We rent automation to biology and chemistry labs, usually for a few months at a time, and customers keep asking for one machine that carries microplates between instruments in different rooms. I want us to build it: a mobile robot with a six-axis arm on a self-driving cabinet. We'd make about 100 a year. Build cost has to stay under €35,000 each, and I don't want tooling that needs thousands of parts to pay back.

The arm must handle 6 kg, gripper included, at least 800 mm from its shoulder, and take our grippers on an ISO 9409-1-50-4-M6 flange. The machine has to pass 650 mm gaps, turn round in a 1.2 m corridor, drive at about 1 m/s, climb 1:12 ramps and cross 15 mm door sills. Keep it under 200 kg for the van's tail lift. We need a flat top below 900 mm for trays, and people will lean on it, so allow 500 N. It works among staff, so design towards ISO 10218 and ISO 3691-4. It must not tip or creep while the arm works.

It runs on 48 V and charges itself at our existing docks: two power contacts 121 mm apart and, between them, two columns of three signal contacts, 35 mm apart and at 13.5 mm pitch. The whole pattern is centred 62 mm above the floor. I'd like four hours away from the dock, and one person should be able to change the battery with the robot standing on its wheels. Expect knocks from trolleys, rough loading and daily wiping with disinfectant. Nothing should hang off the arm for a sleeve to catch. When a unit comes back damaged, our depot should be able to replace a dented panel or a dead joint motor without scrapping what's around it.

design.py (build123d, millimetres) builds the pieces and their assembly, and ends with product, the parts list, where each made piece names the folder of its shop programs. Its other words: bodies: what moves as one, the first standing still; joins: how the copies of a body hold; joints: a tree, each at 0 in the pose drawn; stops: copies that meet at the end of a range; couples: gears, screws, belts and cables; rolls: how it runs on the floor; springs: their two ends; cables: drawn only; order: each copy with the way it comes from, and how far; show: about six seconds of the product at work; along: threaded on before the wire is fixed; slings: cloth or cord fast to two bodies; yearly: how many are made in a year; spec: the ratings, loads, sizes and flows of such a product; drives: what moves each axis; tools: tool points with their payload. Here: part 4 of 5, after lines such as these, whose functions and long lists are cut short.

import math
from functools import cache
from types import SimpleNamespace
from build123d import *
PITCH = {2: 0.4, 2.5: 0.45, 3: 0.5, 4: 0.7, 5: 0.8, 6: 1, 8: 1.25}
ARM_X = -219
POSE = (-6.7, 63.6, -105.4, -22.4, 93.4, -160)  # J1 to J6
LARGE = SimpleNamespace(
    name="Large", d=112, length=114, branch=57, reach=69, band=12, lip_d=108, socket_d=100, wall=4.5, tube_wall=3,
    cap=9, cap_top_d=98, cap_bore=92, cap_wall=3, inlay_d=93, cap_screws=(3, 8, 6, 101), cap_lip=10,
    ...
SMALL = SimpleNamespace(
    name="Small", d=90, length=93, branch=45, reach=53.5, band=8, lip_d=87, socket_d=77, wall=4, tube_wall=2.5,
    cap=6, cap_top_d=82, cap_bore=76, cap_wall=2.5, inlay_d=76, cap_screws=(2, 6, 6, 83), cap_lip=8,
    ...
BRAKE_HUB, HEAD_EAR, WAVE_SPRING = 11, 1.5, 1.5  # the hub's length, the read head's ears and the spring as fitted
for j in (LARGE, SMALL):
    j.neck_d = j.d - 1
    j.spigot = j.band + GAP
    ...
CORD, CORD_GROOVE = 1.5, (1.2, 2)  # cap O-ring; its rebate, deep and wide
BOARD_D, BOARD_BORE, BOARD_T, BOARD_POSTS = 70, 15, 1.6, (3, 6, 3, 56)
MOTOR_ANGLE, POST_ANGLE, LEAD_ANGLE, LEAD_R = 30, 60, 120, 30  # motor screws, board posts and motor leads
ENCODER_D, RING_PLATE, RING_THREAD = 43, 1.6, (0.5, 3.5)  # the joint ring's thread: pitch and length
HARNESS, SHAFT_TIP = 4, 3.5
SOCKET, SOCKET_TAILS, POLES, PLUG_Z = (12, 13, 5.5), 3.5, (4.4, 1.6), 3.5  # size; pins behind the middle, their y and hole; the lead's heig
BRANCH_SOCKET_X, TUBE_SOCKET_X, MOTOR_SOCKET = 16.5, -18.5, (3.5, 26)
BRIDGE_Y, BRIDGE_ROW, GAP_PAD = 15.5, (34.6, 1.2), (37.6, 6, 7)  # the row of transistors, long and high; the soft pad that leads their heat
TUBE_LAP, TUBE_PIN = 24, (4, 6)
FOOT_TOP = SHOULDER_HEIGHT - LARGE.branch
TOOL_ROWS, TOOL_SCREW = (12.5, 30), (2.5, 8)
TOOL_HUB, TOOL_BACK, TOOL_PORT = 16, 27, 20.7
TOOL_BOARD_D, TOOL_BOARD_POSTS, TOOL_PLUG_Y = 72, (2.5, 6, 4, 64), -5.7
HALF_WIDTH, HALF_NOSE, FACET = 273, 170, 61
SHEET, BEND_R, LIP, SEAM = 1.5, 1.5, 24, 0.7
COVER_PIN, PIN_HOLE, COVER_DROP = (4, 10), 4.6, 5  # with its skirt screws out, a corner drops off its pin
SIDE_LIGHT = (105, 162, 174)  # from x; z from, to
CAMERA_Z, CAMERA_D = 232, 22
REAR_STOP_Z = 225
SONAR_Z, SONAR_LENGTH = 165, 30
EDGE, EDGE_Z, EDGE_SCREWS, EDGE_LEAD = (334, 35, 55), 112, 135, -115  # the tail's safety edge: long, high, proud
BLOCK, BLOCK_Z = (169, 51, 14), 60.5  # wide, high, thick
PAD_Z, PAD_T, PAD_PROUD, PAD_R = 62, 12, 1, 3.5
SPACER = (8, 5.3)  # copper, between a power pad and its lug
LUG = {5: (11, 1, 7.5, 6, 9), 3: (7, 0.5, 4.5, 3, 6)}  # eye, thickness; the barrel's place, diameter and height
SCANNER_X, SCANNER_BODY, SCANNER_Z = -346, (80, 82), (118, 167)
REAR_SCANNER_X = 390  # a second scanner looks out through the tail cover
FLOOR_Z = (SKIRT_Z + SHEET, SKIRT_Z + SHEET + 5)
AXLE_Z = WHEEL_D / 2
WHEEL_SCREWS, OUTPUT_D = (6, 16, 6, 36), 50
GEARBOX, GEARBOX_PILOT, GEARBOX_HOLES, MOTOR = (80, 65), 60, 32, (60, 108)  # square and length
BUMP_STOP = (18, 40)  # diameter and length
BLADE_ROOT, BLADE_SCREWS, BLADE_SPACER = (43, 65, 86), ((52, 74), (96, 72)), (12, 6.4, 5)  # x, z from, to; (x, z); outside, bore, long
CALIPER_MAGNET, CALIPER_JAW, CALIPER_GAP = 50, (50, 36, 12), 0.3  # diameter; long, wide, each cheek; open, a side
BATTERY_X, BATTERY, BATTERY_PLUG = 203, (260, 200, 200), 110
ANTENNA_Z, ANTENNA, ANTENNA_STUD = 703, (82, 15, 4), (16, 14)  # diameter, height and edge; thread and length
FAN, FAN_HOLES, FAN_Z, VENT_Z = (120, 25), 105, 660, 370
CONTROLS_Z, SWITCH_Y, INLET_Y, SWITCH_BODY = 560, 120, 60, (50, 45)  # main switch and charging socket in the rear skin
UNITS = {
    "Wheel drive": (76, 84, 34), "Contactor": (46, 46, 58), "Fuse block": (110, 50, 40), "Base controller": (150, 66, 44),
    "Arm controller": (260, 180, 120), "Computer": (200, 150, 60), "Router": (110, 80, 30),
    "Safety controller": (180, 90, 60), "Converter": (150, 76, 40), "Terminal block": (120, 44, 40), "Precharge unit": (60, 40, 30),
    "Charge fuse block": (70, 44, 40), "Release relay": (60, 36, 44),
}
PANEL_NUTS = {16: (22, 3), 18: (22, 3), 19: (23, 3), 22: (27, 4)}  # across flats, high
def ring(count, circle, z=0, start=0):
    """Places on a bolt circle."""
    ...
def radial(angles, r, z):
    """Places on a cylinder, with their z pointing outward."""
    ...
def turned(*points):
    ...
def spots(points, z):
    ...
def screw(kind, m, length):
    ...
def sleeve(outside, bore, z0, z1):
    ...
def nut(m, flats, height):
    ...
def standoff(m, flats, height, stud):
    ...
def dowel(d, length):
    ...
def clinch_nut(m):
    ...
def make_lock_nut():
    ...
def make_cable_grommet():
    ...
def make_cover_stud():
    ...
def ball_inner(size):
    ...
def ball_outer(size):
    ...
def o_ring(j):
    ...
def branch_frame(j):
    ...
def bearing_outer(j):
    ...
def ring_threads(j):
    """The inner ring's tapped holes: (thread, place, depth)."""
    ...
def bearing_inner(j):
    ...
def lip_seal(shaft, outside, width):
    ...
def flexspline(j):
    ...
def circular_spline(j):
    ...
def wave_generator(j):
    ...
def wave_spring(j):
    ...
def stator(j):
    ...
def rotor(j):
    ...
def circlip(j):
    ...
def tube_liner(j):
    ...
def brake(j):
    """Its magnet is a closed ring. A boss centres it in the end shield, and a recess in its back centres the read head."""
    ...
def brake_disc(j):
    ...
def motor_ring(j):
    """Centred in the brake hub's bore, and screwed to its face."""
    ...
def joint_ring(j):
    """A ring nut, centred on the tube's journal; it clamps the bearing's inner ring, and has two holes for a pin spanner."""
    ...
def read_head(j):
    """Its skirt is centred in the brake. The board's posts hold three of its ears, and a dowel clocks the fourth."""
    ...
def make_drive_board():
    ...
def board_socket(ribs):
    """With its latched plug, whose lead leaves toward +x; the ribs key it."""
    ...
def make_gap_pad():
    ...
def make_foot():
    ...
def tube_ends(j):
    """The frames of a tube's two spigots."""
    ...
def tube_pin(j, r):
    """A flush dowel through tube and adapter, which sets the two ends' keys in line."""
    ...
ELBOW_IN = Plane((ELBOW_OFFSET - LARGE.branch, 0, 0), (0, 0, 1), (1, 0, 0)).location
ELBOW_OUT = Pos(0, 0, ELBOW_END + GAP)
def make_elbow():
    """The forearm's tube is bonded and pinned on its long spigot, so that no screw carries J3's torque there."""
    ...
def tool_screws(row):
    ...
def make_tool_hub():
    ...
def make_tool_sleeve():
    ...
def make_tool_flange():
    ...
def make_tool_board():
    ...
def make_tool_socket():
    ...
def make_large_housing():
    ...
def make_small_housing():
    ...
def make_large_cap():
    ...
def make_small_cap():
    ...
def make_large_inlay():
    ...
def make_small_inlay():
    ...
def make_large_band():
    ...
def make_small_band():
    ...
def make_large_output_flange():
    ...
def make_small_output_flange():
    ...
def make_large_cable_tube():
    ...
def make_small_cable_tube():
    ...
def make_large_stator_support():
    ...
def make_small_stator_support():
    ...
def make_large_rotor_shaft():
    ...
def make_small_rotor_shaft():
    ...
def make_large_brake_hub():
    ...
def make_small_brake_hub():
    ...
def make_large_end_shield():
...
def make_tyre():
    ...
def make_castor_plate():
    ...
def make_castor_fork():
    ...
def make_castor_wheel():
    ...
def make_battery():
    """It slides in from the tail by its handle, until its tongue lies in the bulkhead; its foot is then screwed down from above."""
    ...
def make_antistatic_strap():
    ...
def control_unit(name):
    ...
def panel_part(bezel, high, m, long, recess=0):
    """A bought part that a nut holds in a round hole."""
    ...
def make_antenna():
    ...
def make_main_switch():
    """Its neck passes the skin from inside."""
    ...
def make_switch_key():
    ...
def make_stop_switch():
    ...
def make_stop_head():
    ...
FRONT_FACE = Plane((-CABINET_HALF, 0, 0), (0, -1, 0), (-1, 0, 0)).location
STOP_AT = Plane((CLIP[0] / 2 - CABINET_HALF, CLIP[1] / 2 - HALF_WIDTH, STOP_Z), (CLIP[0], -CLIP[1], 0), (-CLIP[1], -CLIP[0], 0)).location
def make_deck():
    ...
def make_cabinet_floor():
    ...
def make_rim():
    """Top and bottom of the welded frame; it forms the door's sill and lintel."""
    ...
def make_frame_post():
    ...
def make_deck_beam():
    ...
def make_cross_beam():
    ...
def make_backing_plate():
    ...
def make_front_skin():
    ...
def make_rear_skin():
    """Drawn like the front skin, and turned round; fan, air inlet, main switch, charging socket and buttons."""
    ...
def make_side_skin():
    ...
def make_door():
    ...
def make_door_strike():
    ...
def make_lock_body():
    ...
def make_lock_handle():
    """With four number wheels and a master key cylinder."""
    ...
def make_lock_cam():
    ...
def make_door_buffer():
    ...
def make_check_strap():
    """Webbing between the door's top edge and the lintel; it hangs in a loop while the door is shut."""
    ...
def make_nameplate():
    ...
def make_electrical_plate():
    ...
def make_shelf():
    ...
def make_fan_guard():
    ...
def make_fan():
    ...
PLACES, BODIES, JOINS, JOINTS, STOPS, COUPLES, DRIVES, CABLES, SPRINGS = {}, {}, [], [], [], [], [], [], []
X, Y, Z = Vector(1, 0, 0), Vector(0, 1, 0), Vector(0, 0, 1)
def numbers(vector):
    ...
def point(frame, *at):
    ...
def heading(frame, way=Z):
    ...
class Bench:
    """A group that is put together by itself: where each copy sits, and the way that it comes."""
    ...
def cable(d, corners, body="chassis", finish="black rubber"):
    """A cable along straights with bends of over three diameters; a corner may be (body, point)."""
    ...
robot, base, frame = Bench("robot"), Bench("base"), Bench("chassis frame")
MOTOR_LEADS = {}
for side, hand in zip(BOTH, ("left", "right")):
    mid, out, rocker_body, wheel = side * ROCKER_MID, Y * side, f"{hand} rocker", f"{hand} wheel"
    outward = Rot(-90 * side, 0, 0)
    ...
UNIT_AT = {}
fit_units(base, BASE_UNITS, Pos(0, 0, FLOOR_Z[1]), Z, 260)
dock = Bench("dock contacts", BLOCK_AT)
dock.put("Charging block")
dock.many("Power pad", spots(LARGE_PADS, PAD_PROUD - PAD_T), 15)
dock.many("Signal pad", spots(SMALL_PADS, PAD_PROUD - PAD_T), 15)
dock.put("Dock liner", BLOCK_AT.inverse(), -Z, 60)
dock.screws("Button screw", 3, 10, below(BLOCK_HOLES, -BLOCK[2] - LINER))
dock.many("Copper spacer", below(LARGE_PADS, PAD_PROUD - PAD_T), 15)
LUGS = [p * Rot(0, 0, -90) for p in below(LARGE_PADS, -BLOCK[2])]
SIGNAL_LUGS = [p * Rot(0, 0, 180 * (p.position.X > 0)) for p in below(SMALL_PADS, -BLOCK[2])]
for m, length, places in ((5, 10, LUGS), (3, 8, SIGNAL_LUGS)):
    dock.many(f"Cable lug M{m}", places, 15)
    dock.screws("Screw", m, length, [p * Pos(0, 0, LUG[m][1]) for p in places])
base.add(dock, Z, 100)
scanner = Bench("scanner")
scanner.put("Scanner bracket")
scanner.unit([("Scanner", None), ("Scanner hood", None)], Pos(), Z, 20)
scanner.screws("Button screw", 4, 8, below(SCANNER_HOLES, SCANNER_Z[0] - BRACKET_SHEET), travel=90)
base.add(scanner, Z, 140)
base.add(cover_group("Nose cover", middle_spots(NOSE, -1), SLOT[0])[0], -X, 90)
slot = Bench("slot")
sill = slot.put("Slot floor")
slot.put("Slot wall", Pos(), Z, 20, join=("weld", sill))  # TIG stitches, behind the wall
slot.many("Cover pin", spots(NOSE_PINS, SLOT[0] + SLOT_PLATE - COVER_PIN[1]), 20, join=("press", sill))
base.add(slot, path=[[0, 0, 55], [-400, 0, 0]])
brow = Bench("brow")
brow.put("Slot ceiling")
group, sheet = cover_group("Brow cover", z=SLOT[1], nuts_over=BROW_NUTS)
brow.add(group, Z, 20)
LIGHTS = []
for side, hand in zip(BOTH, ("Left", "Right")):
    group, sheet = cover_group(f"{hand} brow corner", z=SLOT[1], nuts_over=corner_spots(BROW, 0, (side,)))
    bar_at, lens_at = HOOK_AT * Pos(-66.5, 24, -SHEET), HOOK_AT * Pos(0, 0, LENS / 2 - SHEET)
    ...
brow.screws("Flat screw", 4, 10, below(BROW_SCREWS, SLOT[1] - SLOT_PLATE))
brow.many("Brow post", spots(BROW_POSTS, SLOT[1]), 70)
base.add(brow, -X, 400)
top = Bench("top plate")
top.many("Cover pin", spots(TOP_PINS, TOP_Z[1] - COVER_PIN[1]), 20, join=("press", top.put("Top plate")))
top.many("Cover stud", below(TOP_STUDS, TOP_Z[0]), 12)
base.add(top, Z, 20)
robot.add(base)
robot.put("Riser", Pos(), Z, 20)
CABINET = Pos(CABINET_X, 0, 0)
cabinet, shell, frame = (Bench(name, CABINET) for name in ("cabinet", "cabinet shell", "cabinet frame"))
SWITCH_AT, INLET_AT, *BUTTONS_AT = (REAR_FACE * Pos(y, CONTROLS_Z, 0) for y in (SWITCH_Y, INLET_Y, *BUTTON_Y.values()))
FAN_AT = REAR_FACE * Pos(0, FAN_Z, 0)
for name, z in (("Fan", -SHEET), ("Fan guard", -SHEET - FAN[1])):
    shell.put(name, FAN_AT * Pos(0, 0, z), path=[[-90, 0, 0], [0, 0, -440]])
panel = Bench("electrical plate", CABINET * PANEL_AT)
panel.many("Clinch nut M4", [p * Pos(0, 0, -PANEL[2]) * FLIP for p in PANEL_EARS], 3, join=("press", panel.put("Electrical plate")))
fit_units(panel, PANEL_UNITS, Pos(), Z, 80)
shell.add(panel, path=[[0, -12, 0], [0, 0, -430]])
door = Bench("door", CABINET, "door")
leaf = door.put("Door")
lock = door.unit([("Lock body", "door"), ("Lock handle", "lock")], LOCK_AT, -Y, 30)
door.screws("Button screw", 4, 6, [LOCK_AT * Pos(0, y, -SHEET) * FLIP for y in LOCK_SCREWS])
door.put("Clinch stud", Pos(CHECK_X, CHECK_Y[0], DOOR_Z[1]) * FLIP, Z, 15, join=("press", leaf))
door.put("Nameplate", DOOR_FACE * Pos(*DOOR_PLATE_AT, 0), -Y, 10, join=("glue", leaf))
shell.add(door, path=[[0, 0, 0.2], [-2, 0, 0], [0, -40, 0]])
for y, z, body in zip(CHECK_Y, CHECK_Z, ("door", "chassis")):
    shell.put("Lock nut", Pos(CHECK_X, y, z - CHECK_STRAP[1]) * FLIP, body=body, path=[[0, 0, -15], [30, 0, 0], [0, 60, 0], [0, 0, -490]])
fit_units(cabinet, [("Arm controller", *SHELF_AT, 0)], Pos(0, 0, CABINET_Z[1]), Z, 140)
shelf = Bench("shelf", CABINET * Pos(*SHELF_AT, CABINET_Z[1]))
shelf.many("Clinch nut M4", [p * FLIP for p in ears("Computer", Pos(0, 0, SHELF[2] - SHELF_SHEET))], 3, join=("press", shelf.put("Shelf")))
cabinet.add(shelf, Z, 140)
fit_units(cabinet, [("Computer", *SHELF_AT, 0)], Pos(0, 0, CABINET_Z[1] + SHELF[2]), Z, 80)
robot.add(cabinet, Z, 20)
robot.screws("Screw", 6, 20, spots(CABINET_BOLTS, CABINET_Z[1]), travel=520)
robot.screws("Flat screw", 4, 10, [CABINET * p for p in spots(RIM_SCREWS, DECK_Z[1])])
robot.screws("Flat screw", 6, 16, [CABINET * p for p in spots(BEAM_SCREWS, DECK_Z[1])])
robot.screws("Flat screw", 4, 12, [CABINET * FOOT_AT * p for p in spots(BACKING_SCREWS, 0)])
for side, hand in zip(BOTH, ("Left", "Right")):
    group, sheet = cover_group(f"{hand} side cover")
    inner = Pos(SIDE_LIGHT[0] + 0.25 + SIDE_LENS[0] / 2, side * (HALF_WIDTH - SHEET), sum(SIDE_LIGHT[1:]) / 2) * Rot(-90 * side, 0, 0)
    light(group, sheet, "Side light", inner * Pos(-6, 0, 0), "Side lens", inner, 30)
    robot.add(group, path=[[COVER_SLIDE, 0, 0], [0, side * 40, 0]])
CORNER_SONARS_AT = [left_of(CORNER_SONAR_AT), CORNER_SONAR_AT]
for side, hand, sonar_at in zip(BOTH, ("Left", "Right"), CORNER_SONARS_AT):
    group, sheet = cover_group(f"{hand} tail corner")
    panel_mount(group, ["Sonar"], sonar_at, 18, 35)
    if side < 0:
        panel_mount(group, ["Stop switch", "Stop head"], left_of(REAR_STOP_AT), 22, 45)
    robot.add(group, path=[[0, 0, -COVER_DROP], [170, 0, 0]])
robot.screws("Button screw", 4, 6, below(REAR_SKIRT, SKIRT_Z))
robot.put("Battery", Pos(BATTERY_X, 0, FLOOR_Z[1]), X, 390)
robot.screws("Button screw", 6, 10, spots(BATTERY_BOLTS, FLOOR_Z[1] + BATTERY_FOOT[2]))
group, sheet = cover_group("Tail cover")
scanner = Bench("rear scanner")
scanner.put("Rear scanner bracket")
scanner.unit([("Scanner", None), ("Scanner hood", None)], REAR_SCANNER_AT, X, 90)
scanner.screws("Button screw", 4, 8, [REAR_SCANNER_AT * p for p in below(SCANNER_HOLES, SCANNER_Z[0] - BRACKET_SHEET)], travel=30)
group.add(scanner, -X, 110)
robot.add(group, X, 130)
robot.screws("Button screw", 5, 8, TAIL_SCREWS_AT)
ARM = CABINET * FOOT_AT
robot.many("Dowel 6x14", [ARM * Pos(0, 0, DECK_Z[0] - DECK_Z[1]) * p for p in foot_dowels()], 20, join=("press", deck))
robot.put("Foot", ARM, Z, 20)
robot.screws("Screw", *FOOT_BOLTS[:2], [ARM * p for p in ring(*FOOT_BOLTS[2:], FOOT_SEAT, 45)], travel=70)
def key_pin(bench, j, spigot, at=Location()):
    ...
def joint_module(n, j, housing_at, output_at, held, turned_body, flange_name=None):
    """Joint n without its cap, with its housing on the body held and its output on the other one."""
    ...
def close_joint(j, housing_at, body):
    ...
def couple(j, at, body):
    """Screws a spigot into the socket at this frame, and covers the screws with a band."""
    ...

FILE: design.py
def tube_group(j, name, at, body, on_elbow=False):
    group = Bench(name.lower(), at, body)
    tube = group.put(name)
    for end, elbow in zip(tube_ends(j), (on_elbow, False)):
        piece, place = ("Elbow", ELBOW_OUT.inverse()) if elbow else (f"{j.name} tube adapter", end)
        spigot = group.put(piece, place, -heading(end), 30, join=("glue", tube))
        group.many("Dowel {}x{}".format(*TUBE_PIN), [end * tube_pin(j, j.d / 2 - 0.1 - TUBE_PIN[1])], 12, join=("press", spigot))  # before the glue sets
        if elbow:
            group.put(f"{j.name} band", Pos(0, 0, -j.spigot), in_place="opened")
        else:
            key_pin(group, j, spigot, end)
    return group


AXIS_SENSE, OPEN_JOINTS = (1, -1, -1, 1, 1, 1), []
OUT_1 = ARM * Pos(0, 0, FOOT_TOP)
J1 = OUT_1 * Rot(0, 0, POSE[0] - 90)
OUT_2 = J1 * branch_frame(LARGE)
J2 = OUT_2 * Rot(0, 0, -POSE[1])
UPPER_START = J2 * branch_frame(LARGE)
UPPER_END = UPPER_START * tube_ends(LARGE)[1]
J3 = UPPER_END * branch_frame(LARGE).inverse()
OUT_3 = J3 * Rot(0, 0, 180 - POSE[2])
ELBOW = OUT_3 * ELBOW_IN.inverse()
FORE_START = ELBOW * ELBOW_OUT
FORE_END = FORE_START * tube_ends(SMALL)[1]
J4 = FORE_END * branch_frame(SMALL).inverse()
OUT_4 = J4 * Rot(0, 0, POSE[3])
J5 = OUT_4 * branch_frame(SMALL).inverse()
OUT_5 = J5 * Rot(0, 0, POSE[4])
J6 = OUT_5 * branch_frame(SMALL).inverse()
OUT_6 = J6 * Rot(0, 0, POSE[5])

# Each module comes with its lead threaded through its cable tube. As a link goes on, that lead's plug is passed up beside
# the neighbour's motor and latched on top of its board; the caps go on last
robot.add(joint_module(1, LARGE, J1, OUT_1, "shoulder", "chassis"), Z, 30)
couple(LARGE, OUT_1, "chassis")
robot.add(joint_module(2, LARGE, J2, OUT_2, "upper arm", "shoulder"), heading(OUT_2), 30)
couple(LARGE, OUT_2, "shoulder")
robot.add(tube_group(LARGE, "Upper arm tube", UPPER_START, "upper arm"), heading(UPPER_START), 30)
couple(LARGE, UPPER_START, "upper arm")
robot.add(joint_module(3, LARGE, J3, OUT_3, "upper arm", "forearm"), heading(UPPER_START), 30)
couple(LARGE, UPPER_END, "upper arm")
robot.add(tube_group(SMALL, "Forearm tube", FORE_START, "forearm", on_elbow=True), -heading(OUT_3), 30)
couple(LARGE, OUT_3, "forearm")
robot.add(joint_module(4, SMALL, J4, OUT_4, "forearm", "wrist 1"), heading(FORE_START), 30)
couple(SMALL, FORE_END, "forearm")
robot.add(joint_module(5, SMALL, J5, OUT_5, "wrist 1", "wrist 2"), -heading(OUT_4), 30)
couple(SMALL, OUT_4, "wrist 1")
robot.add(joint_module(6, SMALL, J6, OUT_6, "wrist 2", "tool", flange_name="Tool hub"), -heading(OUT_5), 30)
couple(SMALL, OUT_5, "wrist 2")

tool_end, tool_face = Bench("tool sleeve", OUT_6, "tool"), Bench("tool flange", OUT_6, "tool")
tool_end.put("Tool sleeve")
tool_end.put("Small band", Pos(0, 0, -SMALL.spigot), in_place="opened")
TOOL_SOCKET_AT = radial([180], SMALL.neck_d / 2, -TOOL_PORT)[0]
tool_end.many("Tool socket", [TOOL_SOCKET_AT], 15)
tool_face.put("Tool flange")
tool_face.put("Tool board", Pos(0, 0, -TOOL_BACK), Z, 10)
tool_face.screws("Button screw", *TOOL_BOARD_POSTS[:2], ring(*TOOL_BOARD_POSTS[2:], BOARD_T - TOOL_BACK))
tool_end.add(tool_face, -Z, 25)
tool_end.screws("Flat screw", *TOOL_SCREW, tool_screws(1))
robot.add(tool_end, -heading(OUT_6), 30)
robot.screws("Flat screw", *TOOL_SCREW, [OUT_6 * p for p in tool_screws(0)], "tool")
for open_joint in OPEN_JOINTS:
    close_joint(*open_joint)

# ---------------------------------------------------------------- Cables
# 48 V, 60 A: battery (own protection, thermistor and 60 A fuse) > main switch > fuse block. The power button works the pack's enable input,
#   and the base controller, which reads the pack over CAN, shuts it off while a reserve is left. The fuse block feeds
#   30 A: one pole of both stop contactors, in series > two wheel drives > each gearmotor (20 A peak, brake 24 V, encoder) and rocker lock (24 V)
#   15 A: their other pole > arm controller's drive input; the precharge unit bridges the second contactor before it shuts
#   5 A: base controller's own supply > camera (5 V), signal pads and CAN
#   15 A: cabinet terminals > 10 A fuse > converter, and 3 A fuse > arm controller's logic, the arm's logic rail and the release relay
# The charge fuse block has its own two leads to the battery, ahead of the main switch. With the key out a charger reaches the pack and nothing else
#   54 V, 20 A: power pads > charge contactor, which shuts only once the signal pads meet the dock, and drops out with the key > 25 A fuse > battery
#   54 V, 10 A: charging socket > 15 A fuse > battery, with no contactor, so that a hand charger wakes a flat pack. The plug bridges the
#     socket's pilot pole, and the safety controller then keeps the wheels' torque off
# 24 V, 10 A: converter > safety controller, computer, router (> antenna), fan, and a 5 A fuse in the cabinet terminals > the feed of the base
#   controller's outputs > both scanners, two sonars, four lights, charge contactor's coil, and the wheel drives' logic and brake outputs
# Arm harness, six loose ETFE cores that twist singly: 48 V drive rail and ground (2 x 1.3 mm2, 10 A running, 20 A for a second), 48 V logic rail,
#   48 V brake rail and an RS-485 pair (4 x 0.25 mm2): arm controller > drive boards J1 to J6; each board > its motor (three phases: 13 A rated
#   and 17.5 A peak on J1 to J3, 3 A on J4 to J6), its brake and its read head (both encoders). Logic rail, ground and the pair go on to the
#   tool board (1 A fuse; 24 V, 1 A) > tool socket
# Safety controller, 24 V, two channels throughout; both scanners, safety edge, each gearmotor's safety encoder, the rocker locks' switches,
#   the charging socket's pilot, and the stop, reset and release buttons are wired straight to it
#   It takes speed and direction from the encoders and switches the scanners' fields by them. Over 1.25 m/s forward, 0.3 m/s backward
#   or in a docking field, or 20 degrees a second on the spot, it stops the robot as a stop button does
#   Backward, the rear field is 750 wide and 300 deep, for 90 of response and ramp; it spans the whole tail from 35 behind it. The edge gives a further 36
#   A scanner: wheels and arm ramp to rest, then the wheel drives' torque is off and the arm controller's safeguard input holds the arm
#   Safety edge: the wheels' torque is off and their brakes close at once, and the arm is held in the same way
#   Stop button: the ramp, then both stop contactors open, their mirror contacts are read back, and all brakes and locks close
#   Controllers, encoders and the tool keep their supply in each case
# Release buttons: each is a 24 V, 10 mA input of the safety controller, with a make and a break contact; one that sticks is a fault. While one is
#   held with the contactors open, the controller works both wheel drives' release inputs, or the release relay. That feeds the arm's brake rail
#   (0.75 A) through two contacts in series, and its guided break contact is read back before every reset. Each board then opens its brake
#   against its shorted motor, so that the arm can be pushed aside and sinks only slowly
# Limits: the base drives only with the arm folded over the deck, and brakes at 1.5 m/s2; the arm leaves the deck only with both rocker locks shut.
#   1.5 m/s at the tool; 70 N m on J1, which asks 89 N m of the 139 N m that the braked tyres hold. At full reach with 6 kg, 190 N m sideways
#   and 290 N m forward are left before a wheel lifts; a stop on J2's brake takes 90


def port(copy, along=0):
    return point(UNIT_AT[copy], along, 0, UNITS[copy.rpartition("-")[0]][2] + 6)


def at_z(p, z):
    return Vector(p.X, p.Y, z)


def at_y(p, y):
    return Vector(p.X, y, p.Z)


def arch(d, a, b, z, **words):
    """Between two sockets that face up."""
    cable(d, [a, at_z(a, z), at_z(b, z), b], **words)


def hoop(d, a, b, y, **words):
    """Between two units of the electrical plate."""
    cable(d, [a, at_y(a, y), at_y(b, y), b], **words)


def riser(d, corners, z, b, y, **words):
    """Up from the last corner, through the hatch, to a unit of the electrical plate."""
    cable(d, [*corners, at_z(Vector(corners[-1]), z), at_y(b, y), b], **words)


def from_back(at, length, reach):
    """The first two corners behind a part that sits in a panel."""
    return [point(at, 0, 0, -length), point(at, 0, 0, -length - reach)]


def lane(y, z, x, across):
    """Forward outside a wall, and in through its front window."""
    return [Vector(300, y, z), Vector(x, y, z), Vector(x, across, z)]


FUSES, CHARGE_FUSES, BRAIN, TERMINALS, CONVERTER, PRECHARGE, SAFETY, RELEASE, ROUTER, COMPUTER, CONTROL = (f"{name}-1" for name in (
    "Fuse block", "Charge fuse block", "Base controller", "Terminal block", "Converter", "Precharge unit", "Safety controller", "Release relay",
    "Router", "Computer", "Arm controller"))
FIRST_STOP, SECOND_STOP, CHARGE_SWITCH = (f"Contactor-{k}" for k in (1, 2, 3))
RED, GREEN, YELLOW = ({"finish": f"{colour} rubber"} for colour in ("red", "green", "yellow"))
POWER_AT, RESET_AT, FREE_WHEELS_AT, FREE_ARM_AT = (CABINET * at for at in BUTTONS_AT)

# ---- Battery, main switch and power circuits

PLUG, PLUG_RUN = Vector(BATTERY_X + BATTERY_PLUG, 0, FLOOR_Z[1] + BATTERY[2] + 8), 266
start, end = at_y(PLUG, 14), from_back(CABINET * SWITCH_AT * Pos(-12, 0, 0), SHEET + SWITCH_BODY[1], 40)
cable(7, [start, at_z(start, PLUG_RUN), (-45, start.Y, PLUG_RUN), (-45, start.Y, 600), *end[::-1]], **RED)
start = at_y(PLUG, 26)
riser(7, [start, at_z(start, PLUG_RUN), (-45, start.Y, PLUG_RUN)], 540, port(FUSES, -48), 130)
end = port(FUSES, 48)
cable(7, [*from_back(CABINET * SWITCH_AT * Pos(12, 0, 0), SHEET + SWITCH_BODY[1], 30), at_y(end, 150), end], **RED)
for y, z, along, colour in ((38, 620, -10, RED), (-30, 640, 4, {})):
    start = at_y(PLUG, y)
    riser(7, [start, at_z(start, PLUG_RUN), (-45, y, PLUG_RUN)], z, port(CHARGE_FUSES, along), 130, **colour)
end = port(CHARGE_FUSES, 24)
cable(5, [*from_back(CABINET * INLET_AT * Pos(0, 4, 0), 24, 20), at_y(end, 130), end], **RED)
start, end = at_y(PLUG, -14), from_back(POWER_AT, 24, 15)
cable(3, [start, at_z(start, PLUG_RUN), (-45, start.Y, PLUG_RUN), (-45, start.Y, 550), *end[::-1]])
arch(4, at_y(PLUG, -2), port(BRAIN, -2), 258, **GREEN)
hoop(8, port(FUSES, -32), port(FIRST_STOP, 14), 130, **RED)
hoop(8, port(FIRST_STOP, -14), port(SECOND_STOP, 15), 145, **RED)
hoop(4, port(FIRST_STOP, -4), port(PRECHARGE, 20), 150, **RED)
hoop(4, port(PRECHARGE, -20), port(SECOND_STOP, 7), 150, **RED)
start, end = port(SECOND_STOP, 0), port(CONTROL, -90)
cable(6, [start, at_y(start, 120), (-70, 110, 446), (end.X, 110, 446), at_z(end, 446), end], **RED)
hoop(6, port(CHARGE_FUSES, -24), port(CHARGE_SWITCH, 15), 130, **RED)
hoop(5, port(FUSES, 16), port(TERMINALS, 16), 170, **RED)
hoop(5, port(TERMINALS, 50), port(CONVERTER, 50), 170, **RED)
start, end = port(TERMINALS, -50), port(CONTROL, -30)
cable(4, [start, at_y(start, 150), (end.X, 110, 450), at_z(end, 450), end], **RED)
riser(4, [port(BRAIN, 60)], 560, port(FUSES, -4), 110, **RED)
for k, side in enumerate(BOTH):
    drive, rocker_body = f"Wheel drive-{k + 1}", MOTOR_LEADS[side]
    riser(6, [port(drive, 0)], (335, 345)[k], port(SECOND_STOP, -7 - 7 * k), (130, 140)[k], **RED)
    riser(4, [port(drive, 10)], (480, 500)[k], port(SAFETY, -2 - 8 * k), (130, 140)[k], **YELLOW)
    for d, along, y in ((7, 20, 70), (4, 31, 35)):
        a, b = port(drive, along), Vector(0, side * y, AXLE_Z + MOTOR[0] / 2)
        cable(d, [a, at_z(a, 135 + 3 * d), (rocker_body, at_z(b, 135 + 3 * d)), (rocker_body, b)], finish="orange rubber")
    encoder, end = Vector(0, side * 23, AXLE_Z + MOTOR[0] / 2), port(SAFETY, -64 - 6 * k)
    cable(4, [(rocker_body, encoder), (rocker_body, at_z(encoder, 180)), (-62, encoder.Y, 195), (-62, encoder.Y, 620 + 25 * k), at_y(end, 115), end], **YELLOW)
    # The lock's coil lies on its drive's brake output, and its switch goes to the safety controller
    coil, switch = (point(caliper_place(side), -CALIPER_MAGNET / 2, 0, z) for z in (12, 32))
    end = port(drive, -12)
    cable(3, [coil, coil - X * 25, (50, coil.Y, 172), (end.X, coil.Y, 172), at_z(end, 172), end])
    riser(3, [switch, switch - X * 25, (50, switch.Y, 178), *lane(switch.Y, 178, -155, side * 78)[1:]], 520, port(SAFETY, -75 - 4 * k), 105, **YELLOW)
    lug = point(BLOCK_AT * LUGS[k], LUG[5][2], 0, LUG[5][4])
    riser(5, [lug, lug + X * 110, at_z(lug + X * 110, 125), (-200, lug.Y, 125)], (340, 350)[k], port(CHARGE_SWITCH, -15 + 10 * k), (130, 110)[k], **RED)

# ---- Base controller

riser(4, [port(BRAIN, 34)], 380, port(TERMINALS, -10), 160, **RED)
arch(4, port(BRAIN, -66), port("Wheel drive-1", -32), 105)
arch(4, port("Wheel drive-1", -25), port("Wheel drive-2", -25), 95)
riser(3, [port(BRAIN, 66)], 350, port(CHARGE_SWITCH, 5), 110)
riser(5, [port(BRAIN, 20)], 600, port(ROUTER, -30), 140, **GREEN)
riser(4, [port(BRAIN, 28)], 520, port(SAFETY, -42), 130, **YELLOW)

for k, side in enumerate(BOTH):
    end = port(BRAIN, side * 40)
    cable(3, [*from_back(LIGHTS[k], 0, 20), at_z(end, 235), end])
    start, end = Vector(SIDE_LIGHT[0] + 95, side * (HALF_WIDTH - SHEET - 4), sum(SIDE_LIGHT[1:]) / 2), port(BRAIN, side * 45)
    cable(3, [start, at_y(start, side * 172), *lane(side * 172, 200, -145, end.Y)[1:], at_z(end, 200), end])
    end = port(BRAIN, side * 50)
    cable(3, [*from_back(CORNER_SONARS_AT[k], SONAR_LENGTH, 15), *lane(side * 165, 185, -140, end.Y), at_z(end, 185), end])
for k, lug in enumerate(SIGNAL_LUGS):
    start, end = point(BLOCK_AT * lug, LUG[3][2], 0, LUG[3][4]), port(BRAIN, -20 - 2.5 * k)
    rise = start + X * (74 - 3 * k)
    cable(1.6, [start, rise, at_z(rise, 95 + 2 * k), at_z(end, 95 + 2 * k), end], **YELLOW)
SCANNER_BACK = Vector(SCANNER_X + SCANNER_BODY[0] / 2, 0, 140)
end = port(BRAIN, 10)
cable(6, [at_y(SCANNER_BACK, end.Y), at_z(end, SCANNER_BACK.Z), end], **GREEN)
REAR_SCANNER_SIDES = [Vector(REAR_SCANNER_X, side * SCANNER_BODY[1] / 2, SCANNER_BACK.Z) for side in BOTH]
start, end = REAR_SCANNER_SIDES[1], port(BRAIN, 55)
cable(5, [start, at_y(start, 152), *lane(152, 165, -135, end.Y), at_z(end, 165), end], **GREEN)
end = port(BRAIN, -10)
cable(3, [*from_back(CAMERA_AT, 10, 14), at_z(end, 225), end])

# ---- Safety controller and release buttons

riser(5, [at_y(SCANNER_BACK, 25), (-190, 25, SCANNER_BACK.Z)], 520, port(SAFETY, -50), 130, **YELLOW)
start = REAR_SCANNER_SIDES[0]
riser(5, [start, at_y(start, -152), *lane(-152, 165, -132, -30)], 545, port(SAFETY, -58), 120, **YELLOW)
riser(4, [*from_back(left_of(REAR_STOP_AT), 38, 27), *lane(-160, REAR_STOP_Z, -110, -25)], 500, port(SAFETY, -26), 130)
riser(3, [*from_back(TAIL_FACE * Pos(EDGE_LEAD, EDGE_Z), 5, 60), *lane(-130, 210, -100, -15)], 480, port(SAFETY, -18), 130)
end = port(SAFETY, -34)
cable(4, [*from_back(CABINET * STOP_AT, 38, 20), (-300, -150, 690), at_y(end, 95), end])
hoop(3, port(SAFETY, 26), port(FIRST_STOP, 4), 140, **YELLOW)
hoop(3, port(SAFETY, 6), port(SECOND_STOP, -20), 150, **YELLOW)
hoop(3, port(SAFETY, 16), port(PRECHARGE, 0), 160, **YELLOW)
start, end = port(SAFETY, 34), port(CONTROL, -10)
cable(4, [start, at_y(start, 120), (end.X, 115, 452), at_z(end, 452), end], **YELLOW)
for at, along, y in ((FREE_ARM_AT, 50, 55), (FREE_WHEELS_AT, 60, 70), (RESET_AT, 70, 75), (CABINET * INLET_AT * Pos(0, -5, 0), 80, 145)):
    end = port(SAFETY, along)
    cable(3, [*from_back(at, 24, 30), at_y(end, y), end], **YELLOW)
hoop(3, port(SAFETY, -84), port(RELEASE, -20), 140, **YELLOW)
hoop(3, port(TERMINALS, -30), port(RELEASE, 20), 110, **RED)
start, end = port(RELEASE, 0), port(CONTROL, -110)
cable(3, [start, at_y(start, 100), (end.X, 95, 445), at_z(end, 445), end], **RED)

# ---- 24 V and data in the cabinet

hoop(4, port(CONVERTER, -60), port(SAFETY, 41), 150, **RED)
hoop(4, port(CONVERTER, -45), port(ROUTER, 40), 140, **RED)
hoop(5, port(CONVERTER, 33), port(TERMINALS, 33), 170, **RED)
start, end = port(CONVERTER, -20), port(COMPUTER, -20)
cable(4, [start, at_y(start, 130), (start.X, 100, 550), at_z(end, 550), end], **RED)
start, end = port(ROUTER, 10), port(COMPUTER, -70)
cable(5, [start, at_y(start, 120), at_z(end, start.Z), end], **GREEN)
start, end = port(COMPUTER, 60), port(CONTROL, 60)
cable(5, [start, at_z(start, 550), (start.X, -140, 550), (start.X, -140, 445), at_z(end, 445), end], **GREEN)
start, end = port(CONVERTER, 66), point(CABINET * FAN_AT, FAN[0] / 2, 0, -SHEET - FAN[1] / 2)
cable(3, [start, at_y(start, 110), (start.X, 110, end.Z), at_y(end, 110), end])
start, end = port(ROUTER, -45), point(CABINET * FRONT_FACE, 0, ANTENNA_Z, -ANTENNA_STUD[1])
cable(3, [start, at_y(start, 150), end + X * 40, end])

# ---- Arm harness

SLACK = 24.5  # the side of the slack loop that each lead makes in a branch


def branch_end(j, at, body):
    """From a drive board's outer socket down beside the motor, and in a slack loop to the branch's axis."""
    z, x = j.board + BOARD_T + PLUG_Z, j.support_d / 2 + HARNESS / 2 + (1.5 if j is LARGE else 1)
    down = [(31, 0, z), (x, 0, j.shield_rim + 0.5)] if j is LARGE else [(x, 0, z), (x, 0, j.branch + SLACK)]
    loop = [(x, SLACK, j.branch + SLACK), (x, SLACK, j.branch), (x, 0, j.branch)]
    return [(body, point(at, *p)) for p in [(BRANCH_SOCKET_X + SOCKET[0] / 2, 0, z), *down, *loop]]


def tube_end(j, at, body, output_body):
    """From a drive board's inner socket down through the cable tube, where the cores twist."""
    z = j.board + BOARD_T + PLUG_Z
    return [(body, point(at, TUBE_SOCKET_X + SOCKET[0] / 2, 0, z)), (body, point(at, 0, 0, z)), (output_body, point(at, 0, 0, 5))]


start = port(CONTROL, -60)
up = Vector(ARM_X, 0, 600)
cable(HARNESS, [start, at_z(start, 445), (start.X, -150, 445), (start.X, -150, up.Z), up, *tube_end(LARGE, J1, "shoulder", "chassis")[::-1]])
cable(HARNESS, branch_end(LARGE, J1, "shoulder") + tube_end(LARGE, J2, "upper arm", "shoulder")[::-1])
cable(HARNESS, branch_end(LARGE, J2, "upper arm") + branch_end(LARGE, J3, "upper arm")[::-1])
cable(HARNESS, [*tube_end(LARGE, J3, "upper arm", "forearm"), ("forearm", ELBOW.position), *branch_end(SMALL, J4, "forearm")[::-1]])
cable(HARNESS, tube_end(SMALL, J4, "forearm", "wrist 1") + branch_end(SMALL, J5, "wrist 1")[::-1])
cable(HARNESS, tube_end(SMALL, J5, "wrist 1", "wrist 2") + branch_end(SMALL, J6, "wrist 2")[::-1])
z = BOARD_T + PLUG_Z - TOOL_BACK
loop = [(0, 0, -13), (20, 0, -13), (20, -25, z + 3), (0, -25, z), (0, TOOL_PLUG_Y, z)]
cable(3, [*tube_end(SMALL, J6, "wrist 2", "tool"), *(("tool", point(OUT_6, *p)) for p in loop)])
cable(1.5, [point(OUT_6 * TOOL_SOCKET_AT, 0, 0, -5.5), point(OUT_6, -24, 0, -TOOL_PORT), point(OUT_6, -24, 0, BOARD_T - TOOL_BACK)], "tool", "grey rubber")


def copies(name, shape):
    return [place * shape for place in PLACES[name]]


if __name__ == "__main__":
    assembly = Compound(children=[
        *copies("Floor plate", make_floor_plate()),  # Floor plate
        *copies("Left wall", make_left_wall()),  # Left wall
        *copies("Right wall", make_right_wall()),  # Right wall
        *copies("Bulkhead", make_bulkhead()),  # Bulkhead
        *copies("Castor bridge", make_castor_bridge()),  # Castor bridge
        *copies("Clinch nut M6", clinch_nut(6)),  # Clinch nut M6
        *copies("Castor plate", make_castor_plate()),  # Castor plate
        *copies("Castor fork", make_castor_fork()),  # Castor fork
        *copies("Castor wheel", make_castor_wheel()),  # Castor wheel
        *copies("Rocker", make_rocker()),  # Rocker
        *copies("Pivot bush", make_pivot_bush()),  # Pivot bush
        *copies("Blade spacer", sleeve(*BLADE_SPACER[:2], 0, BLADE_SPACER[2])),  # Blade spacer
        *copies("Lock blade", make_lock_blade()),  # Lock blade
        *copies("Rocker lock", make_rocker_lock()),  # Rocker lock
        *copies("Gearmotor", make_gearmotor()),  # Gearmotor
        *copies("Gearmotor output", make_gearmotor_output()),  # Gearmotor output
        *copies("Wheel hub", make_wheel_hub()),  # Wheel hub
        *copies("Tyre", make_tyre()),  # Tyre
        *copies("Pivot block", make_pivot_block()),  # Pivot block
        *copies("Pivot pin", make_pivot_pin()),  # Pivot pin
        *copies("E-clip", make_e_clip()),  # E-clip
        *copies("Spring post", make_spring_post()),  # Spring post
        *copies("Rocker buffer", make_rocker_buffer()),  # Rocker buffer
        *copies("Rocker spring", make_rocker_spring()),  # Rocker spring
        *copies("Spring cap", make_spring_cap()),  # Spring cap
        *copies("Wheel drive", control_unit("Wheel drive")),  # Wheel drive
        *copies("Contactor", control_unit("Contactor")),  # Contactor
        *copies("Fuse block", control_unit("Fuse block")),  # Fuse block
        *copies("Base controller", control_unit("Base controller")),  # Base controller
        *copies("Antistatic strap", make_antistatic_strap()),  # Antistatic strap
        *copies("Cover stud", make_cover_stud()),  # Cover stud
        *copies("Charging block", make_charging_block()),  # Charging block
        *copies("Power pad", make_power_pad()),  # Power pad
        *copies("Signal pad", make_signal_pad()),  # Signal pad
        *copies("Dock liner", make_dock_liner()),  # Dock liner
        *copies("Copper spacer", sleeve(*SPACER, 0, BLOCK[2] + PAD_PROUD - PAD_T)),  # Copper spacer
        *copies("Cable lug M5", cable_lug(5)),  # Cable lug M5
        *copies("Cable lug M3", cable_lug(3)),  # Cable lug M3
        *copies("Scanner bracket", make_scanner_bracket()),  # Scanner bracket
        *copies("Rear scanner bracket", make_rear_scanner_bracket()),  # Rear scanner bracket
        *copies("Scanner", make_scanner()),  # Scanner
        *copies("Scanner hood", make_scanner_hood()),  # Scanner hood
        *copies("Nose cover", make_nose_cover()),  # Nose cover
        *copies("Clinch nut M4", clinch_nut(4)),  # Clinch nut M4
        *copies("Left nose corner", make_left_nose_corner()),  # Left nose corner
        *copies("Right nose corner", make_right_nose_corner()),  # Right nose corner
        *copies("Slot post", standoff(4, 8, 50, 5)),  # Slot post
        *copies("Slot pillar", make_slot_pillar()),  # Slot pillar
        *copies("Slot floor", make_slot_floor()),  # Slot floor
        *copies("Slot wall", make_slot_wall()),  # Slot wall
        *copies("Cover pin", dowel(*COVER_PIN)),  # Cover pin
        *copies("Slot ceiling", make_slot_ceiling()),  # Slot ceiling
        *copies("Brow cover", make_brow_cover()),  # Brow cover
        *copies("Camera", panel_part(CAMERA_D, 1.5, 18, 10, 12)),  # Camera
        *copies("Panel nut M18", nut(18, *PANEL_NUTS[18])),  # Panel nut M18
        *copies("Left brow corner", make_left_brow_corner()),  # Left brow corner
        *copies("Corner light", light_bar(96, 29)),  # Corner light
        *copies("Hook lens", make_hook_lens()),  # Hook lens
        *copies("Right brow corner", make_right_brow_corner()),  # Right brow corner
        *copies("Brow post", standoff(4, 8, 65, 4)),  # Brow post
        *copies("Top plate", make_top_plate()),  # Top plate
        *copies("Riser", make_riser()),  # Riser
        *copies("Rim", make_rim()),  # Rim
        *copies("Frame post", make_frame_post()),  # Frame post
        *copies("Cross beam", make_cross_beam()),  # Cross beam
        *copies("Deck beam", make_deck_beam()),  # Deck beam
        *copies("Backing plate", make_backing_plate()),  # Backing plate
        *copies("Door strike", make_door_strike()),  # Door strike
        *copies("Front skin", make_front_skin()),  # Front skin
        *copies("Rear skin", make_rear_skin()),  # Rear skin
        *copies("Side skin", make_side_skin()),  # Side skin
        *copies("Stop switch", make_stop_switch()),  # Stop switch
        *copies("Stop head", make_stop_head()),  # Stop head
        *copies("Panel nut M22", nut(22, *PANEL_NUTS[22])),  # Panel nut M22
        *copies("Antenna", make_antenna()),  # Antenna
        *copies("Panel nut M16", nut(16, *PANEL_NUTS[16])),  # Panel nut M16
        *copies("Cable grommet", make_cable_grommet()),  # Cable grommet
        *copies("Main switch", make_main_switch()),  # Main switch
        *copies("Switch key", make_switch_key()),  # Switch key
        *copies("Charging socket", panel_part(30, 4, 22, 24, 16)),  # Charging socket
        *copies("Fan", make_fan()),  # Fan
        *copies("Fan guard", make_fan_guard()),  # Fan guard
        *copies("Lock nut", make_lock_nut()),  # Lock nut
        *copies("Nameplate", make_nameplate()),  # Nameplate
        *copies("Electrical plate", make_electrical_plate()),  # Electrical plate
        *copies("Terminal block", control_unit("Terminal block")),  # Terminal block
        *copies("Converter", control_unit("Converter")),  # Converter
        *copies("Precharge unit", control_unit("Precharge unit")),  # Precharge unit
        *copies("Safety controller", control_unit("Safety controller")),  # Safety controller
        *copies("Router", control_unit("Router")),  # Router
        *copies("Charge fuse block", control_unit("Charge fuse block")),  # Charge fuse block
        *copies("Release relay", control_unit("Release relay")),  # Release relay
        *copies("Door", make_door()),  # Door
        *copies("Lock body", make_lock_body()),  # Lock body
        *copies("Lock handle", make_lock_handle()),  # Lock handle
        *copies("Clinch stud", turned((0, 0), (4, 0), (4, 12, 0.45), (0, 12))),  # Clinch stud
        *copies("Door buffer", make_door_buffer()),  # Door buffer
        *copies("Door washer", sleeve(12, 6.4, 0, 1.6)),  # Door washer
        *copies("Dowel 6x14", dowel(6, 14)),  # Dowel 6x14
        *copies("Lock cam", make_lock_cam()),  # Lock cam
        *copies("Check strap", make_check_strap()),  # Check strap
        *copies("Cabinet floor", make_cabinet_floor()),  # Cabinet floor
        *copies("Arm controller", control_unit("Arm controller")),  # Arm controller
        *copies("Shelf", make_shelf()),  # Shelf
        *copies("Computer", control_unit("Computer")),  # Computer
        *copies("Deck", make_deck()),  # Deck
        *copies("Battery", make_battery()),  # Battery
        *copies("Tail cover", make_tail_cover()),  # Tail cover
        *copies("Sonar", panel_part(22, 1.5, 18, SONAR_LENGTH, 14)),  # Sonar
        *copies("Safety edge", make_safety_edge()),  # Safety edge
        *copies("Push button", panel_part(22, 2, 19, 24, 15)),  # Push button
        *copies("Panel nut M19", nut(19, *PANEL_NUTS[19])),  # Panel nut M19
        *copies("Left tail corner", make_left_tail_corner()),  # Left tail corner
        *copies("Right tail corner", make_right_tail_corner()),  # Right tail corner
        *copies("Left side cover", make_left_side_cover()),  # Left side cover
        *copies("Side light", light_bar(260, 22)),  # Side light
        *copies("Side lens", make_side_lens()),  # Side lens
        *copies("Right side cover", make_right_side_cover()),  # Right side cover
        *copies("Foot", make_foot()),  # Foot
        *copies("Large rotor shaft", make_large_rotor_shaft()),  # Large rotor shaft
        *copies("Large rotor", rotor(LARGE)),  # Large rotor
        *copies("Large bearing inner ring", ball_inner(LARGE.ball)),  # Large bearing inner ring
        *copies("Large bearing outer ring", ball_outer(LARGE.ball)),  # Large bearing outer ring
        *copies("Large stator support", make_large_stator_support()),  # Large stator support
        *copies("Large input seal", lip_seal(LARGE.ball[0], *LARGE.input_seal)),  # Large input seal
        *copies("Large wave spring", wave_spring(LARGE)),  # Large wave spring
        *copies("Large stator", stator(LARGE)),  # Large stator
        *copies("Large end shield", make_large_end_shield()),  # Large end shield
        *copies("Large brake hub", make_large_brake_hub()),  # Large brake hub
        *copies("Large brake disc", brake_disc(LARGE)),  # Large brake disc
        *copies("Large brake", brake(LARGE)),  # Large brake
        *copies("J1 brake disc", brake_disc(LARGE)),  # J1 brake disc
        *copies("J1 brake", brake(LARGE)),  # J1 brake
        *copies("Large output bearing", bearing_outer(LARGE)),  # Large output bearing
        *copies("Large output ring", bearing_inner(LARGE)),  # Large output ring
        *copies("Large lip seal", lip_seal(LARGE.ring_d, *LARGE.seal)),  # Large lip seal
        *copies("Large flexspline", flexspline(LARGE)),  # Large flexspline
        *copies("Large output flange", make_large_output_flange()),  # Large output flange
        *copies("Large cable tube", make_large_cable_tube()),  # Large cable tube
        *copies("Large tube liner", tube_liner(LARGE)),  # Large tube liner
        *copies("Large housing", make_large_housing()),  # Large housing
        *copies("Large circular spline", circular_spline(LARGE)),  # Large circular spline
        *copies("Large wave generator", wave_generator(LARGE)),  # Large wave generator
        *copies("Large circlip", circlip(LARGE)),  # Large circlip
        *copies("Large tube bearing inner ring", ball_inner(LARGE.tube_ball)),  # Large tube bearing inner ring
        *copies("Large tube bearing outer ring", ball_outer(LARGE.tube_ball)),  # Large tube bearing outer ring
        *copies("Large motor encoder ring", motor_ring(LARGE)),  # Large motor encoder ring
        *copies("Large joint encoder ring", joint_ring(LARGE)),  # Large joint encoder ring
        *copies("Large read head", read_head(LARGE)),  # Large read head
        *copies("Large board post", standoff(3, 5, LARGE.post, 6)),  # Large board post
        *copies("Drive board", make_drive_board()),  # Drive board
        *copies("Bus socket", board_socket(1)),  # Bus socket
        *copies("Motor socket", board_socket(2)),  # Motor socket
        *copies("Gap pad", make_gap_pad()),  # Gap pad
        *copies("Large cap seal", o_ring(LARGE)),  # Large cap seal
        *copies("Large cap", make_large_cap()),  # Large cap
        *copies("Large inlay", make_large_inlay()),  # Large inlay
        *copies("Large band", make_large_band()),  # Large band
        *copies("Upper arm tube", make_upper_arm_tube()),  # Upper arm tube
        *copies("Large tube adapter", make_large_tube_adapter()),  # Large tube adapter
        *copies("Elbow", make_elbow()),  # Elbow
        *copies("Forearm tube", make_forearm_tube()),  # Forearm tube
        *copies("Small tube adapter", make_small_tube_adapter()),  # Small tube adapter
        *copies("Small band", make_small_band()),  # Small band
        *copies("Small rotor shaft", make_small_rotor_shaft()),  # Small rotor shaft
        *copies("Small rotor", rotor(SMALL)),  # Small rotor
        *copies("Small bearing inner ring", ball_inner(SMALL.ball)),  # Small bearing inner ring
        *copies("Small bearing outer ring", ball_outer(SMALL.ball)),  # Small bearing outer ring
        *copies("Small stator support", make_small_stator_support()),  # Small stator support
        *copies("Small input seal", lip_seal(SMALL.ball[0], *SMALL.input_seal)),  # Small input seal
        *copies("Small wave spring", wave_spring(SMALL)),  # Small wave spring
        *copies("Small stator", stator(SMALL)),  # Small stator
        *copies("Small end shield", make_small_end_shield()),  # Small end shield
        *copies("Small brake hub", make_small_brake_hub()),  # Small brake hub
        *copies("Small brake disc", brake_disc(SMALL)),  # Small brake disc
        *copies("Small brake", brake(SMALL)),  # Small brake
        *copies("Small output bearing", bearing_outer(SMALL)),  # Small output bearing
        *copies("Small output ring", bearing_inner(SMALL)),  # Small output ring
        *copies("Small lip seal", lip_seal(SMALL.ring_d, *SMALL.seal)),  # Small lip seal
        *copies("Small flexspline", flexspline(SMALL)),  # Small flexspline
        *copies("Small output flange", make_small_output_flange()),  # Small output flange
        *copies("Small cable tube", make_small_cable_tube()),  # Small cable tube
        *copies("Small tube liner", tube_liner(SMALL)),  # Small tube liner
        *copies("Small housing", make_small_housing()),  # Small housing
        *copies("Small circular spline", circular_spline(SMALL)),  # Small circular spline
        *copies("Small wave generator", wave_generator(SMALL)),  # Small wave generator
        *copies("Small circlip", circlip(SMALL)),  # Small circlip
        *copies("Small tube bearing inner ring", ball_inner(SMALL.tube_ball)),  # Small tube bearing inner ring
        *copies("Small tube bearing outer ring", ball_outer(SMALL.tube_ball)),  # Small tube bearing outer ring
        *copies("Small motor encoder ring", motor_ring(SMALL)),  # Small motor encoder ring
        *copies("Small joint encoder ring", joint_ring(SMALL)),  # Small joint encoder ring
        *copies("Small read head", read_head(SMALL)),  # Small read head
        *copies("Small board post", standoff(3, 5, SMALL.post, 6)),  # Small board post
        *copies("Small cap seal", o_ring(SMALL)),  # Small cap seal
        *copies("Small cap", make_small_cap()),  # Small cap
        *copies("Small inlay", make_small_inlay()),  # Small inlay
        *copies("Tool hub", make_tool_hub()),  # Tool hub
        *copies("Tool sleeve", make_tool_sleeve()),  # Tool sleeve
        *copies("Tool socket", make_tool_socket()),  # Tool socket
        *copies("Tool flange", make_tool_flange()),  # Tool flange
        *copies("Tool board", make_tool_board()),  # Tool board
        *copies("Dowel 3x6", dowel(3, 6)),  # Dowel 3x6
        *copies("Dowel 3x8", dowel(3, 8)),  # Dowel 3x8
        *copies("Dowel 3x10", dowel(3, 10)),  # Dowel 3x10
        *copies("Dowel 3x14", dowel(3, 14)),  # Dowel 3x14
        *copies("Dowel 4x6", dowel(4, 6)),  # Dowel 4x6
        *copies("Dowel 4x10", dowel(4, 10)),  # Dowel 4x10
        *copies("Button screw M2.5x6", screw("Button screw", 2.5, 6)),  # Button screw M2.5x6
        *copies("Button screw M3x10", screw("Button screw", 3, 10)),  # Button screw M3x10
        *copies("Button screw M3x6", screw("Button screw", 3, 6)),  # Button screw M3x6
        *copies("Button screw M4x12", screw("Button screw", 4, 12)),  # Button screw M4x12
        *copies("Button screw M4x35", screw("Button screw", 4, 35)),  # Button screw M4x35
        *copies("Button screw M4x6", screw("Button screw", 4, 6)),  # Button screw M4x6
        *copies("Button screw M4x8", screw("Button screw", 4, 8)),  # Button screw M4x8
        *copies("Button screw M5x16", screw("Button screw", 5, 16)),  # Button screw M5x16
        *copies("Button screw M5x8", screw("Button screw", 5, 8)),  # Button screw M5x8
        *copies("Button screw M6x10", screw("Button screw", 6, 10)),  # Button screw M6x10
        *copies("Button screw M6x16", screw("Button screw", 6, 16)),  # Button screw M6x16
        *copies("Flat screw M2.5x8", screw("Flat screw", 2.5, 8)),  # Flat screw M2.5x8
        *copies("Flat screw M2x5", screw("Flat screw", 2, 5)),  # Flat screw M2x5
        *copies("Flat screw M3x10", screw("Flat screw", 3, 10)),  # Flat screw M3x10
        *copies("Flat screw M4x10", screw("Flat screw", 4, 10)),  # Flat screw M4x10
        *copies("Flat screw M4x12", screw("Flat screw", 4, 12)),  # Flat screw M4x12
        *copies("Flat screw M6x16", screw("Flat screw", 6, 16)),  # Flat screw M6x16
        *copies("Screw M2x6", screw("Screw", 2, 6)),  # Screw M2x6
        *copies("Screw M3x12", screw("Screw", 3, 12)),  # Screw M3x12
        *copies("Screw M3x16", screw("Screw", 3, 16)),  # Screw M3x16
        *copies("Screw M3x35", screw("Screw", 3, 35)),  # Screw M3x35
        *copies("Screw M3x50", screw("Screw", 3, 50)),  # Screw M3x50
        *copies("Screw M3x8", screw("Screw", 3, 8)),  # Screw M3x8
        *copies("Screw M4x12", screw("Screw", 4, 12)),  # Screw M4x12
        *copies("Screw M4x16", screw("Screw", 4, 16)),  # Screw M4x16
        *copies("Screw M4x20", screw("Screw", 4, 20)),  # Screw M4x20
        *copies("Screw M5x10", screw("Screw", 5, 10)),  # Screw M5x10
        *copies("Screw M6x16", screw("Screw", 6, 16)),  # Screw M6x16
        *copies("Screw M6x20", screw("Screw", 6, 20)),  # Screw M6x20
        *copies("Screw M6x35", screw("Screw", 6, 35)),  # Screw M6x35
        *copies("Screw M8x30", screw("Screw", 8, 30)),  # Screw M8x30
    ])

# ---------------------------------------------------------------- Product

SILVER, BLUE, BLACK = "#c4c5c7 paint", "#1c3284", "#151515 paint"
ALU, STEEL, SKIN = "aluminium 6061-T6", "mild steel S235", "steel DC01"


def per_size(*names):
    return [f"{j.name} {name}" for name in names for j in (LARGE, SMALL)]


def per_side(*names):
    return [f"{hand} {name}" for name in names for hand in ("Left", "Right")]

MADE = [  # material, finish, pieces
    ("aluminium A356", SILVER, [*per_size("housing"), "Elbow"]),
    (ALU, SILVER, ["Foot", "Upper arm tube", "Forearm tube", *per_size("cap"), "Tool sleeve", "Deck", "Cabinet floor"]),
    (ALU, "aluminium", [*per_size("stator support", "end shield", "tube adapter"), "Rocker", "Pivot block", "Wheel hub", "Spring cap"]),
    ("aluminium 7075-T6", "aluminium", [*per_size("output flange"), "Tool hub", "Tool flange"]),
    ("alloy steel 42CrMo4", "steel", [*per_size("rotor shaft"), "Pivot pin"]),
    ("stainless steel 304", "stainless steel", [*per_size("cable tube"), "Lock blade"]),
    ("steel C45", "blackened steel", per_size("brake hub")),
    ("aluminium 5052-H32", BLUE + " paint", per_size("inlay")),
    ("silicone", "#101c86 plastic", per_size("band")),
    ("FR4", "green plastic", ["Drive board", "Tool board"]),
    (SKIN, SILVER, ["Nose cover", "Brow cover", "Tail cover", *per_side("nose corner", "brow corner", "tail corner", "side cover"), "Front skin", "Rear skin", "Side skin", "Door"]),
    (STEEL, SILVER, ["Dock liner", "Rim", "Frame post", "Cross beam", "Deck beam", "Backing plate", "Door strike"]),
    (STEEL, BLACK, ["Floor plate", *per_side("wall"), "Bulkhead", "Castor bridge", "Top plate"]),
    ("aluminium 5052-H32", BLACK, ["Slot floor", "Slot wall", "Slot ceiling", "Riser"]),
    (SKIN, BLACK, ["Rear scanner bracket"]),
    ("galvanised steel DX51D", "zinc steel", ["Scanner bracket", "Electrical plate", "Shelf"]),
    ("acrylic", "#10f584 plastic", ["Hook lens", "Side lens"]),
    ("acrylic", BLUE + " plastic", ["Nameplate"]),
    ("acetal (POM)", "black plastic", ["Charging block"]),
    ("copper", "copper", ["Power pad", "Signal pad"]),
    ("phosphor bronze", "bronze", ["Pivot bush"]),
    ("free-cutting steel 11SMnPb30", "zinc steel", ["Spring post", "Slot pillar"]),
    ("spring steel", "blackened steel", ["Rocker spring"]),
]


def thread(m, at, depth, male=False, pitch=None):
    return {"male": male, "d": m, "pitch": pitch or PITCH[m], "from": numbers(at.position), "to": numbers(point(at, 0, 0, -depth))}


def bought(name, material, finish, grams, threads=()):
    return {"bought": name, "material": material, "finish": finish, "grams": grams, **({"threads": list(threads)} if threads else {})}


def post_threads(m, high, stud):
    return [thread(m, Pos(), stud, True), thread(m, Pos(0, 0, high), min(high - 2, 14))]


def ring_thread(j, male):
    pitch, long = RING_THREAD
    return thread(j.tube_ball[0], Pos(0, 0, j.tube_end), long + male * 2 * pitch, male, pitch)


def joint_parts(j, gear, motor, brake_name, bearings, preload, grams):
    reducer, rollers = f"strain wave reducer {gear}, 100:1, cup type, Oldham hub bore H6", f"crossed roller bearing {j.ring_bore} x {j.bearing_d}"
    encoder, sealed = f"dual magnetic ring encoder 3.3 V, 19 bit, hub M{j.tube_ball[0]} x {RING_THREAD[0]}", "sealed ball bearing {}-2RS, {} x {} x {}".format(bearings[1], *j.tube_ball)
    parts = {
        "circular spline": (reducer, "ductile iron", "blackened steel"), "flexspline": (reducer, "alloy steel 42CrMo4", "steel"), "wave generator": (reducer, "bearing steel 100Cr6", "steel"),
        "output bearing": (rollers, "bearing steel 100Cr6", "steel"), "output ring": (rollers, "bearing steel 100Cr6", "steel"),
        "stator": (motor, "electrical steel M270-35A", "copper"), "rotor": (motor, "steel C45", "dark grey paint"),
        "brake": (brake_name, "steel C45", "zinc steel"), "brake disc": (brake_name, "steel C45", "blackened steel"),
        "read head": (encoder, "PBT-GF30", "black plastic"), "motor encoder ring": (encoder, "stainless steel 430", "steel"), "joint encoder ring": (encoder, "stainless steel 430", "steel"),
        "lip seal": (f"shaft seal {j.ring_d} x {j.seal[0]} x {j.seal[1]}", "rubber NBR", "black rubber"),
        "input seal": ("shaft seal {} x {} x {}".format(j.ball[0], *j.input_seal), "rubber FKM", "black rubber"),
        "wave spring": (f"bearing preload wave spring for a {j.ball[1]} bore, free height 3.5, {preload} N at {WAVE_SPRING}", "spring steel", "blackened steel"),
        "tube bearing inner ring": (sealed, "bearing steel 100Cr6", "steel"), "tube bearing outer ring": (sealed, "bearing steel 100Cr6", "steel"),
        "board post": (f"brass standoff M3 x {j.post}, male-female", "brass C360", "brass"),
        "circlip": (f"circlip DIN 471 {j.nose_d}", "spring steel", "blackened steel"),
        "tube liner": (f"nylon cable sleeve {j.tube[1] - 0.2:g} x {j.tube[1] - 2}", "PA6", "white plastic"),
    }
    threads = {
        "output ring": [thread(m, at, depth) for m, at, depth in ring_threads(j)],
        "brake": [thread(3, at, 7) for at in ring(*BOARD_POSTS[2:], j.brake_top, POST_ANGLE)],
        "joint encoder ring": [ring_thread(j, False)],
        "board post": post_threads(3, j.post, 6),
    }
    return {
        **{f"{j.name} {name}": bought(*words, mass, threads.get(name, ())) for (name, words), mass in zip(parts.items(), grams)},
        **{f"{j.name} bearing {ring_name} ring": {"bought": f"BEARING {bearings[0]}"} for ring_name in ("inner", "outer")},
        f"{j.name} cap seal": {"bought": f"ORING {j.cap_bore}x{CORD}"},
    }


GEARMOTOR = "servo gearmotor 48 V 400 W, planetary gearbox 20:1, with encoder, sine-cosine safety encoder and brake"
CASTOR = "swivel castor 75 mm, polyurethane, 120 kg"
SCANNER = "safety laser scanner 24 V 4 W, 275 degrees"
LOCK = "swing handle cam lock with four-digit combination"
STOP = "emergency stop button 22 mm, two break contacts 24 V 3 A, twist release"
MASTER = "battery master switch 48 V 100 A, M22 neck, with removable key"
PANEL_THREAD = lambda m, long: [thread(m, Pos(), long, True, 1)]
BOUGHT = {
    **joint_parts(
        LARGE, "size 25, high-torque series", "frameless servo motor 76 x 24, 48 V 630 W, 2 Nm, 2.7 Nm peak", "spring-applied brake 48 V 7 W, 2 Nm, for a 30 hexagon", (6804, 6701), 180,
        (170, 90, 140, 350, 410, 530, 155, 250, 15, 8, 16, 7, 8, 2, 2, 1.3, 1.8, 1.5, 1.2, 3)),
    **joint_parts(
        SMALL, "size 17", "frameless servo motor 50 x 8, 48 V 120 W, 0.3 Nm", "spring-applied brake 48 V 5 W, 0.4 Nm, for a 25 hexagon", (6803, 6700), 65,
        (65, 30, 50, 175, 200, 95, 20, 160, 6, 8, 16, 8, 4, 1, 1, 0.8, 1.1, 1.7, 0.7, 2)),
    "Bus socket": bought("keyed board socket with latched plug and strain relief, 2 + 4 poles, 60 V 15 A, 30 A peak", "PA6-GF30 V0", "yellow plastic", 2),
    "Motor socket": bought("keyed board socket with latched plug, 3 poles, 60 V 20 A, 30 A peak", "PA6-GF30 V0", "black plastic", 2),
    "Gap pad": bought("soft thermal gap pad {} x {} x {}, 5 W/mK".format(*GAP_PAD), "silicone", "grey rubber", 5),
    "Tool socket": bought("M8 panel socket, 8 poles, 24 V 1.5 A", "brass C360", "chrome", 5, PANEL_THREAD(8, 5.5)),
    "Gearmotor": bought(GEARMOTOR, ALU, "black paint", 3600, [thread(6, at, 13) for at in spots(GEARBOX_BOLTS, 0)]),
    "Gearmotor output": bought(GEARMOTOR, "alloy steel 42CrMo4", "steel", 450, [thread(6, at, WHEEL_SCREWS[1] - HUB_WEB + 3) for at in ring(*WHEEL_SCREWS[2:], HUB_Z)]),
    "Tyre": bought("bond-on polyurethane tyre 160 x 40, bore 130", "TPU", "black rubber", 330),
    "Rocker lock": bought("spring-applied floating caliper brake 24 V 12 W, 450 N on a 5 mm disc, with a state switch", "steel C45", "zinc steel", 1100),
    "Rocker buffer": bought("hollow polyurethane buffer {} x {}, for a 10 post, 80 Shore A".format(*BUMP_STOP), "TPU", "orange rubber", 8),
    "Blade spacer": bought("steel spacer {} x {} x {}".format(*BLADE_SPACER), "free-cutting steel 11SMnPb30", "zinc steel", 3),
    "Castor plate": bought(CASTOR, STEEL, "zinc steel", 170),
    "Castor fork": bought(CASTOR, STEEL, "zinc steel", 290),
    "Castor wheel": bought(CASTOR, "TPU", "dark grey plastic", 170),
    "Battery": bought("lithium iron phosphate battery pack 48 V 30 Ah with handle, protection board, thermistor, 60 A fuse, enable input and CAN", SKIN, "#27408b paint", 16000),
    "Wheel drive": bought("servo drive 48 V 20 A with CAN, safe torque off, separate logic supply, brake output and brake release input", ALU, "black paint", 420),
    "Contactor": bought("DC contactor 48 V 50 A, two poles and a mirror contact, coil 24 V", "PBT-GF30 V0", "dark grey plastic", 190),
    "Precharge unit": bought("precharge relay 48 V, two poles with 22 ohm resistors, coil 24 V", "PBT-GF30 V0", "dark grey plastic", 90),
    "Fuse block": bought("fuse block 58 V 100 A, six blade fuses and a return bar", "PBT-GF30 V0", "black plastic", 220),
    "Charge fuse block": bought("fuse block 58 V 60 A, two blade fuses and a return bar, touch-proof", "PBT-GF30 V0", "black plastic", 110),
    "Release relay": bought("force-guided relay module 60 V DC 2 A inductive, two make contacts and a break contact, coil 24 V", "PBT-GF30 V0", "yellow plastic", 80),
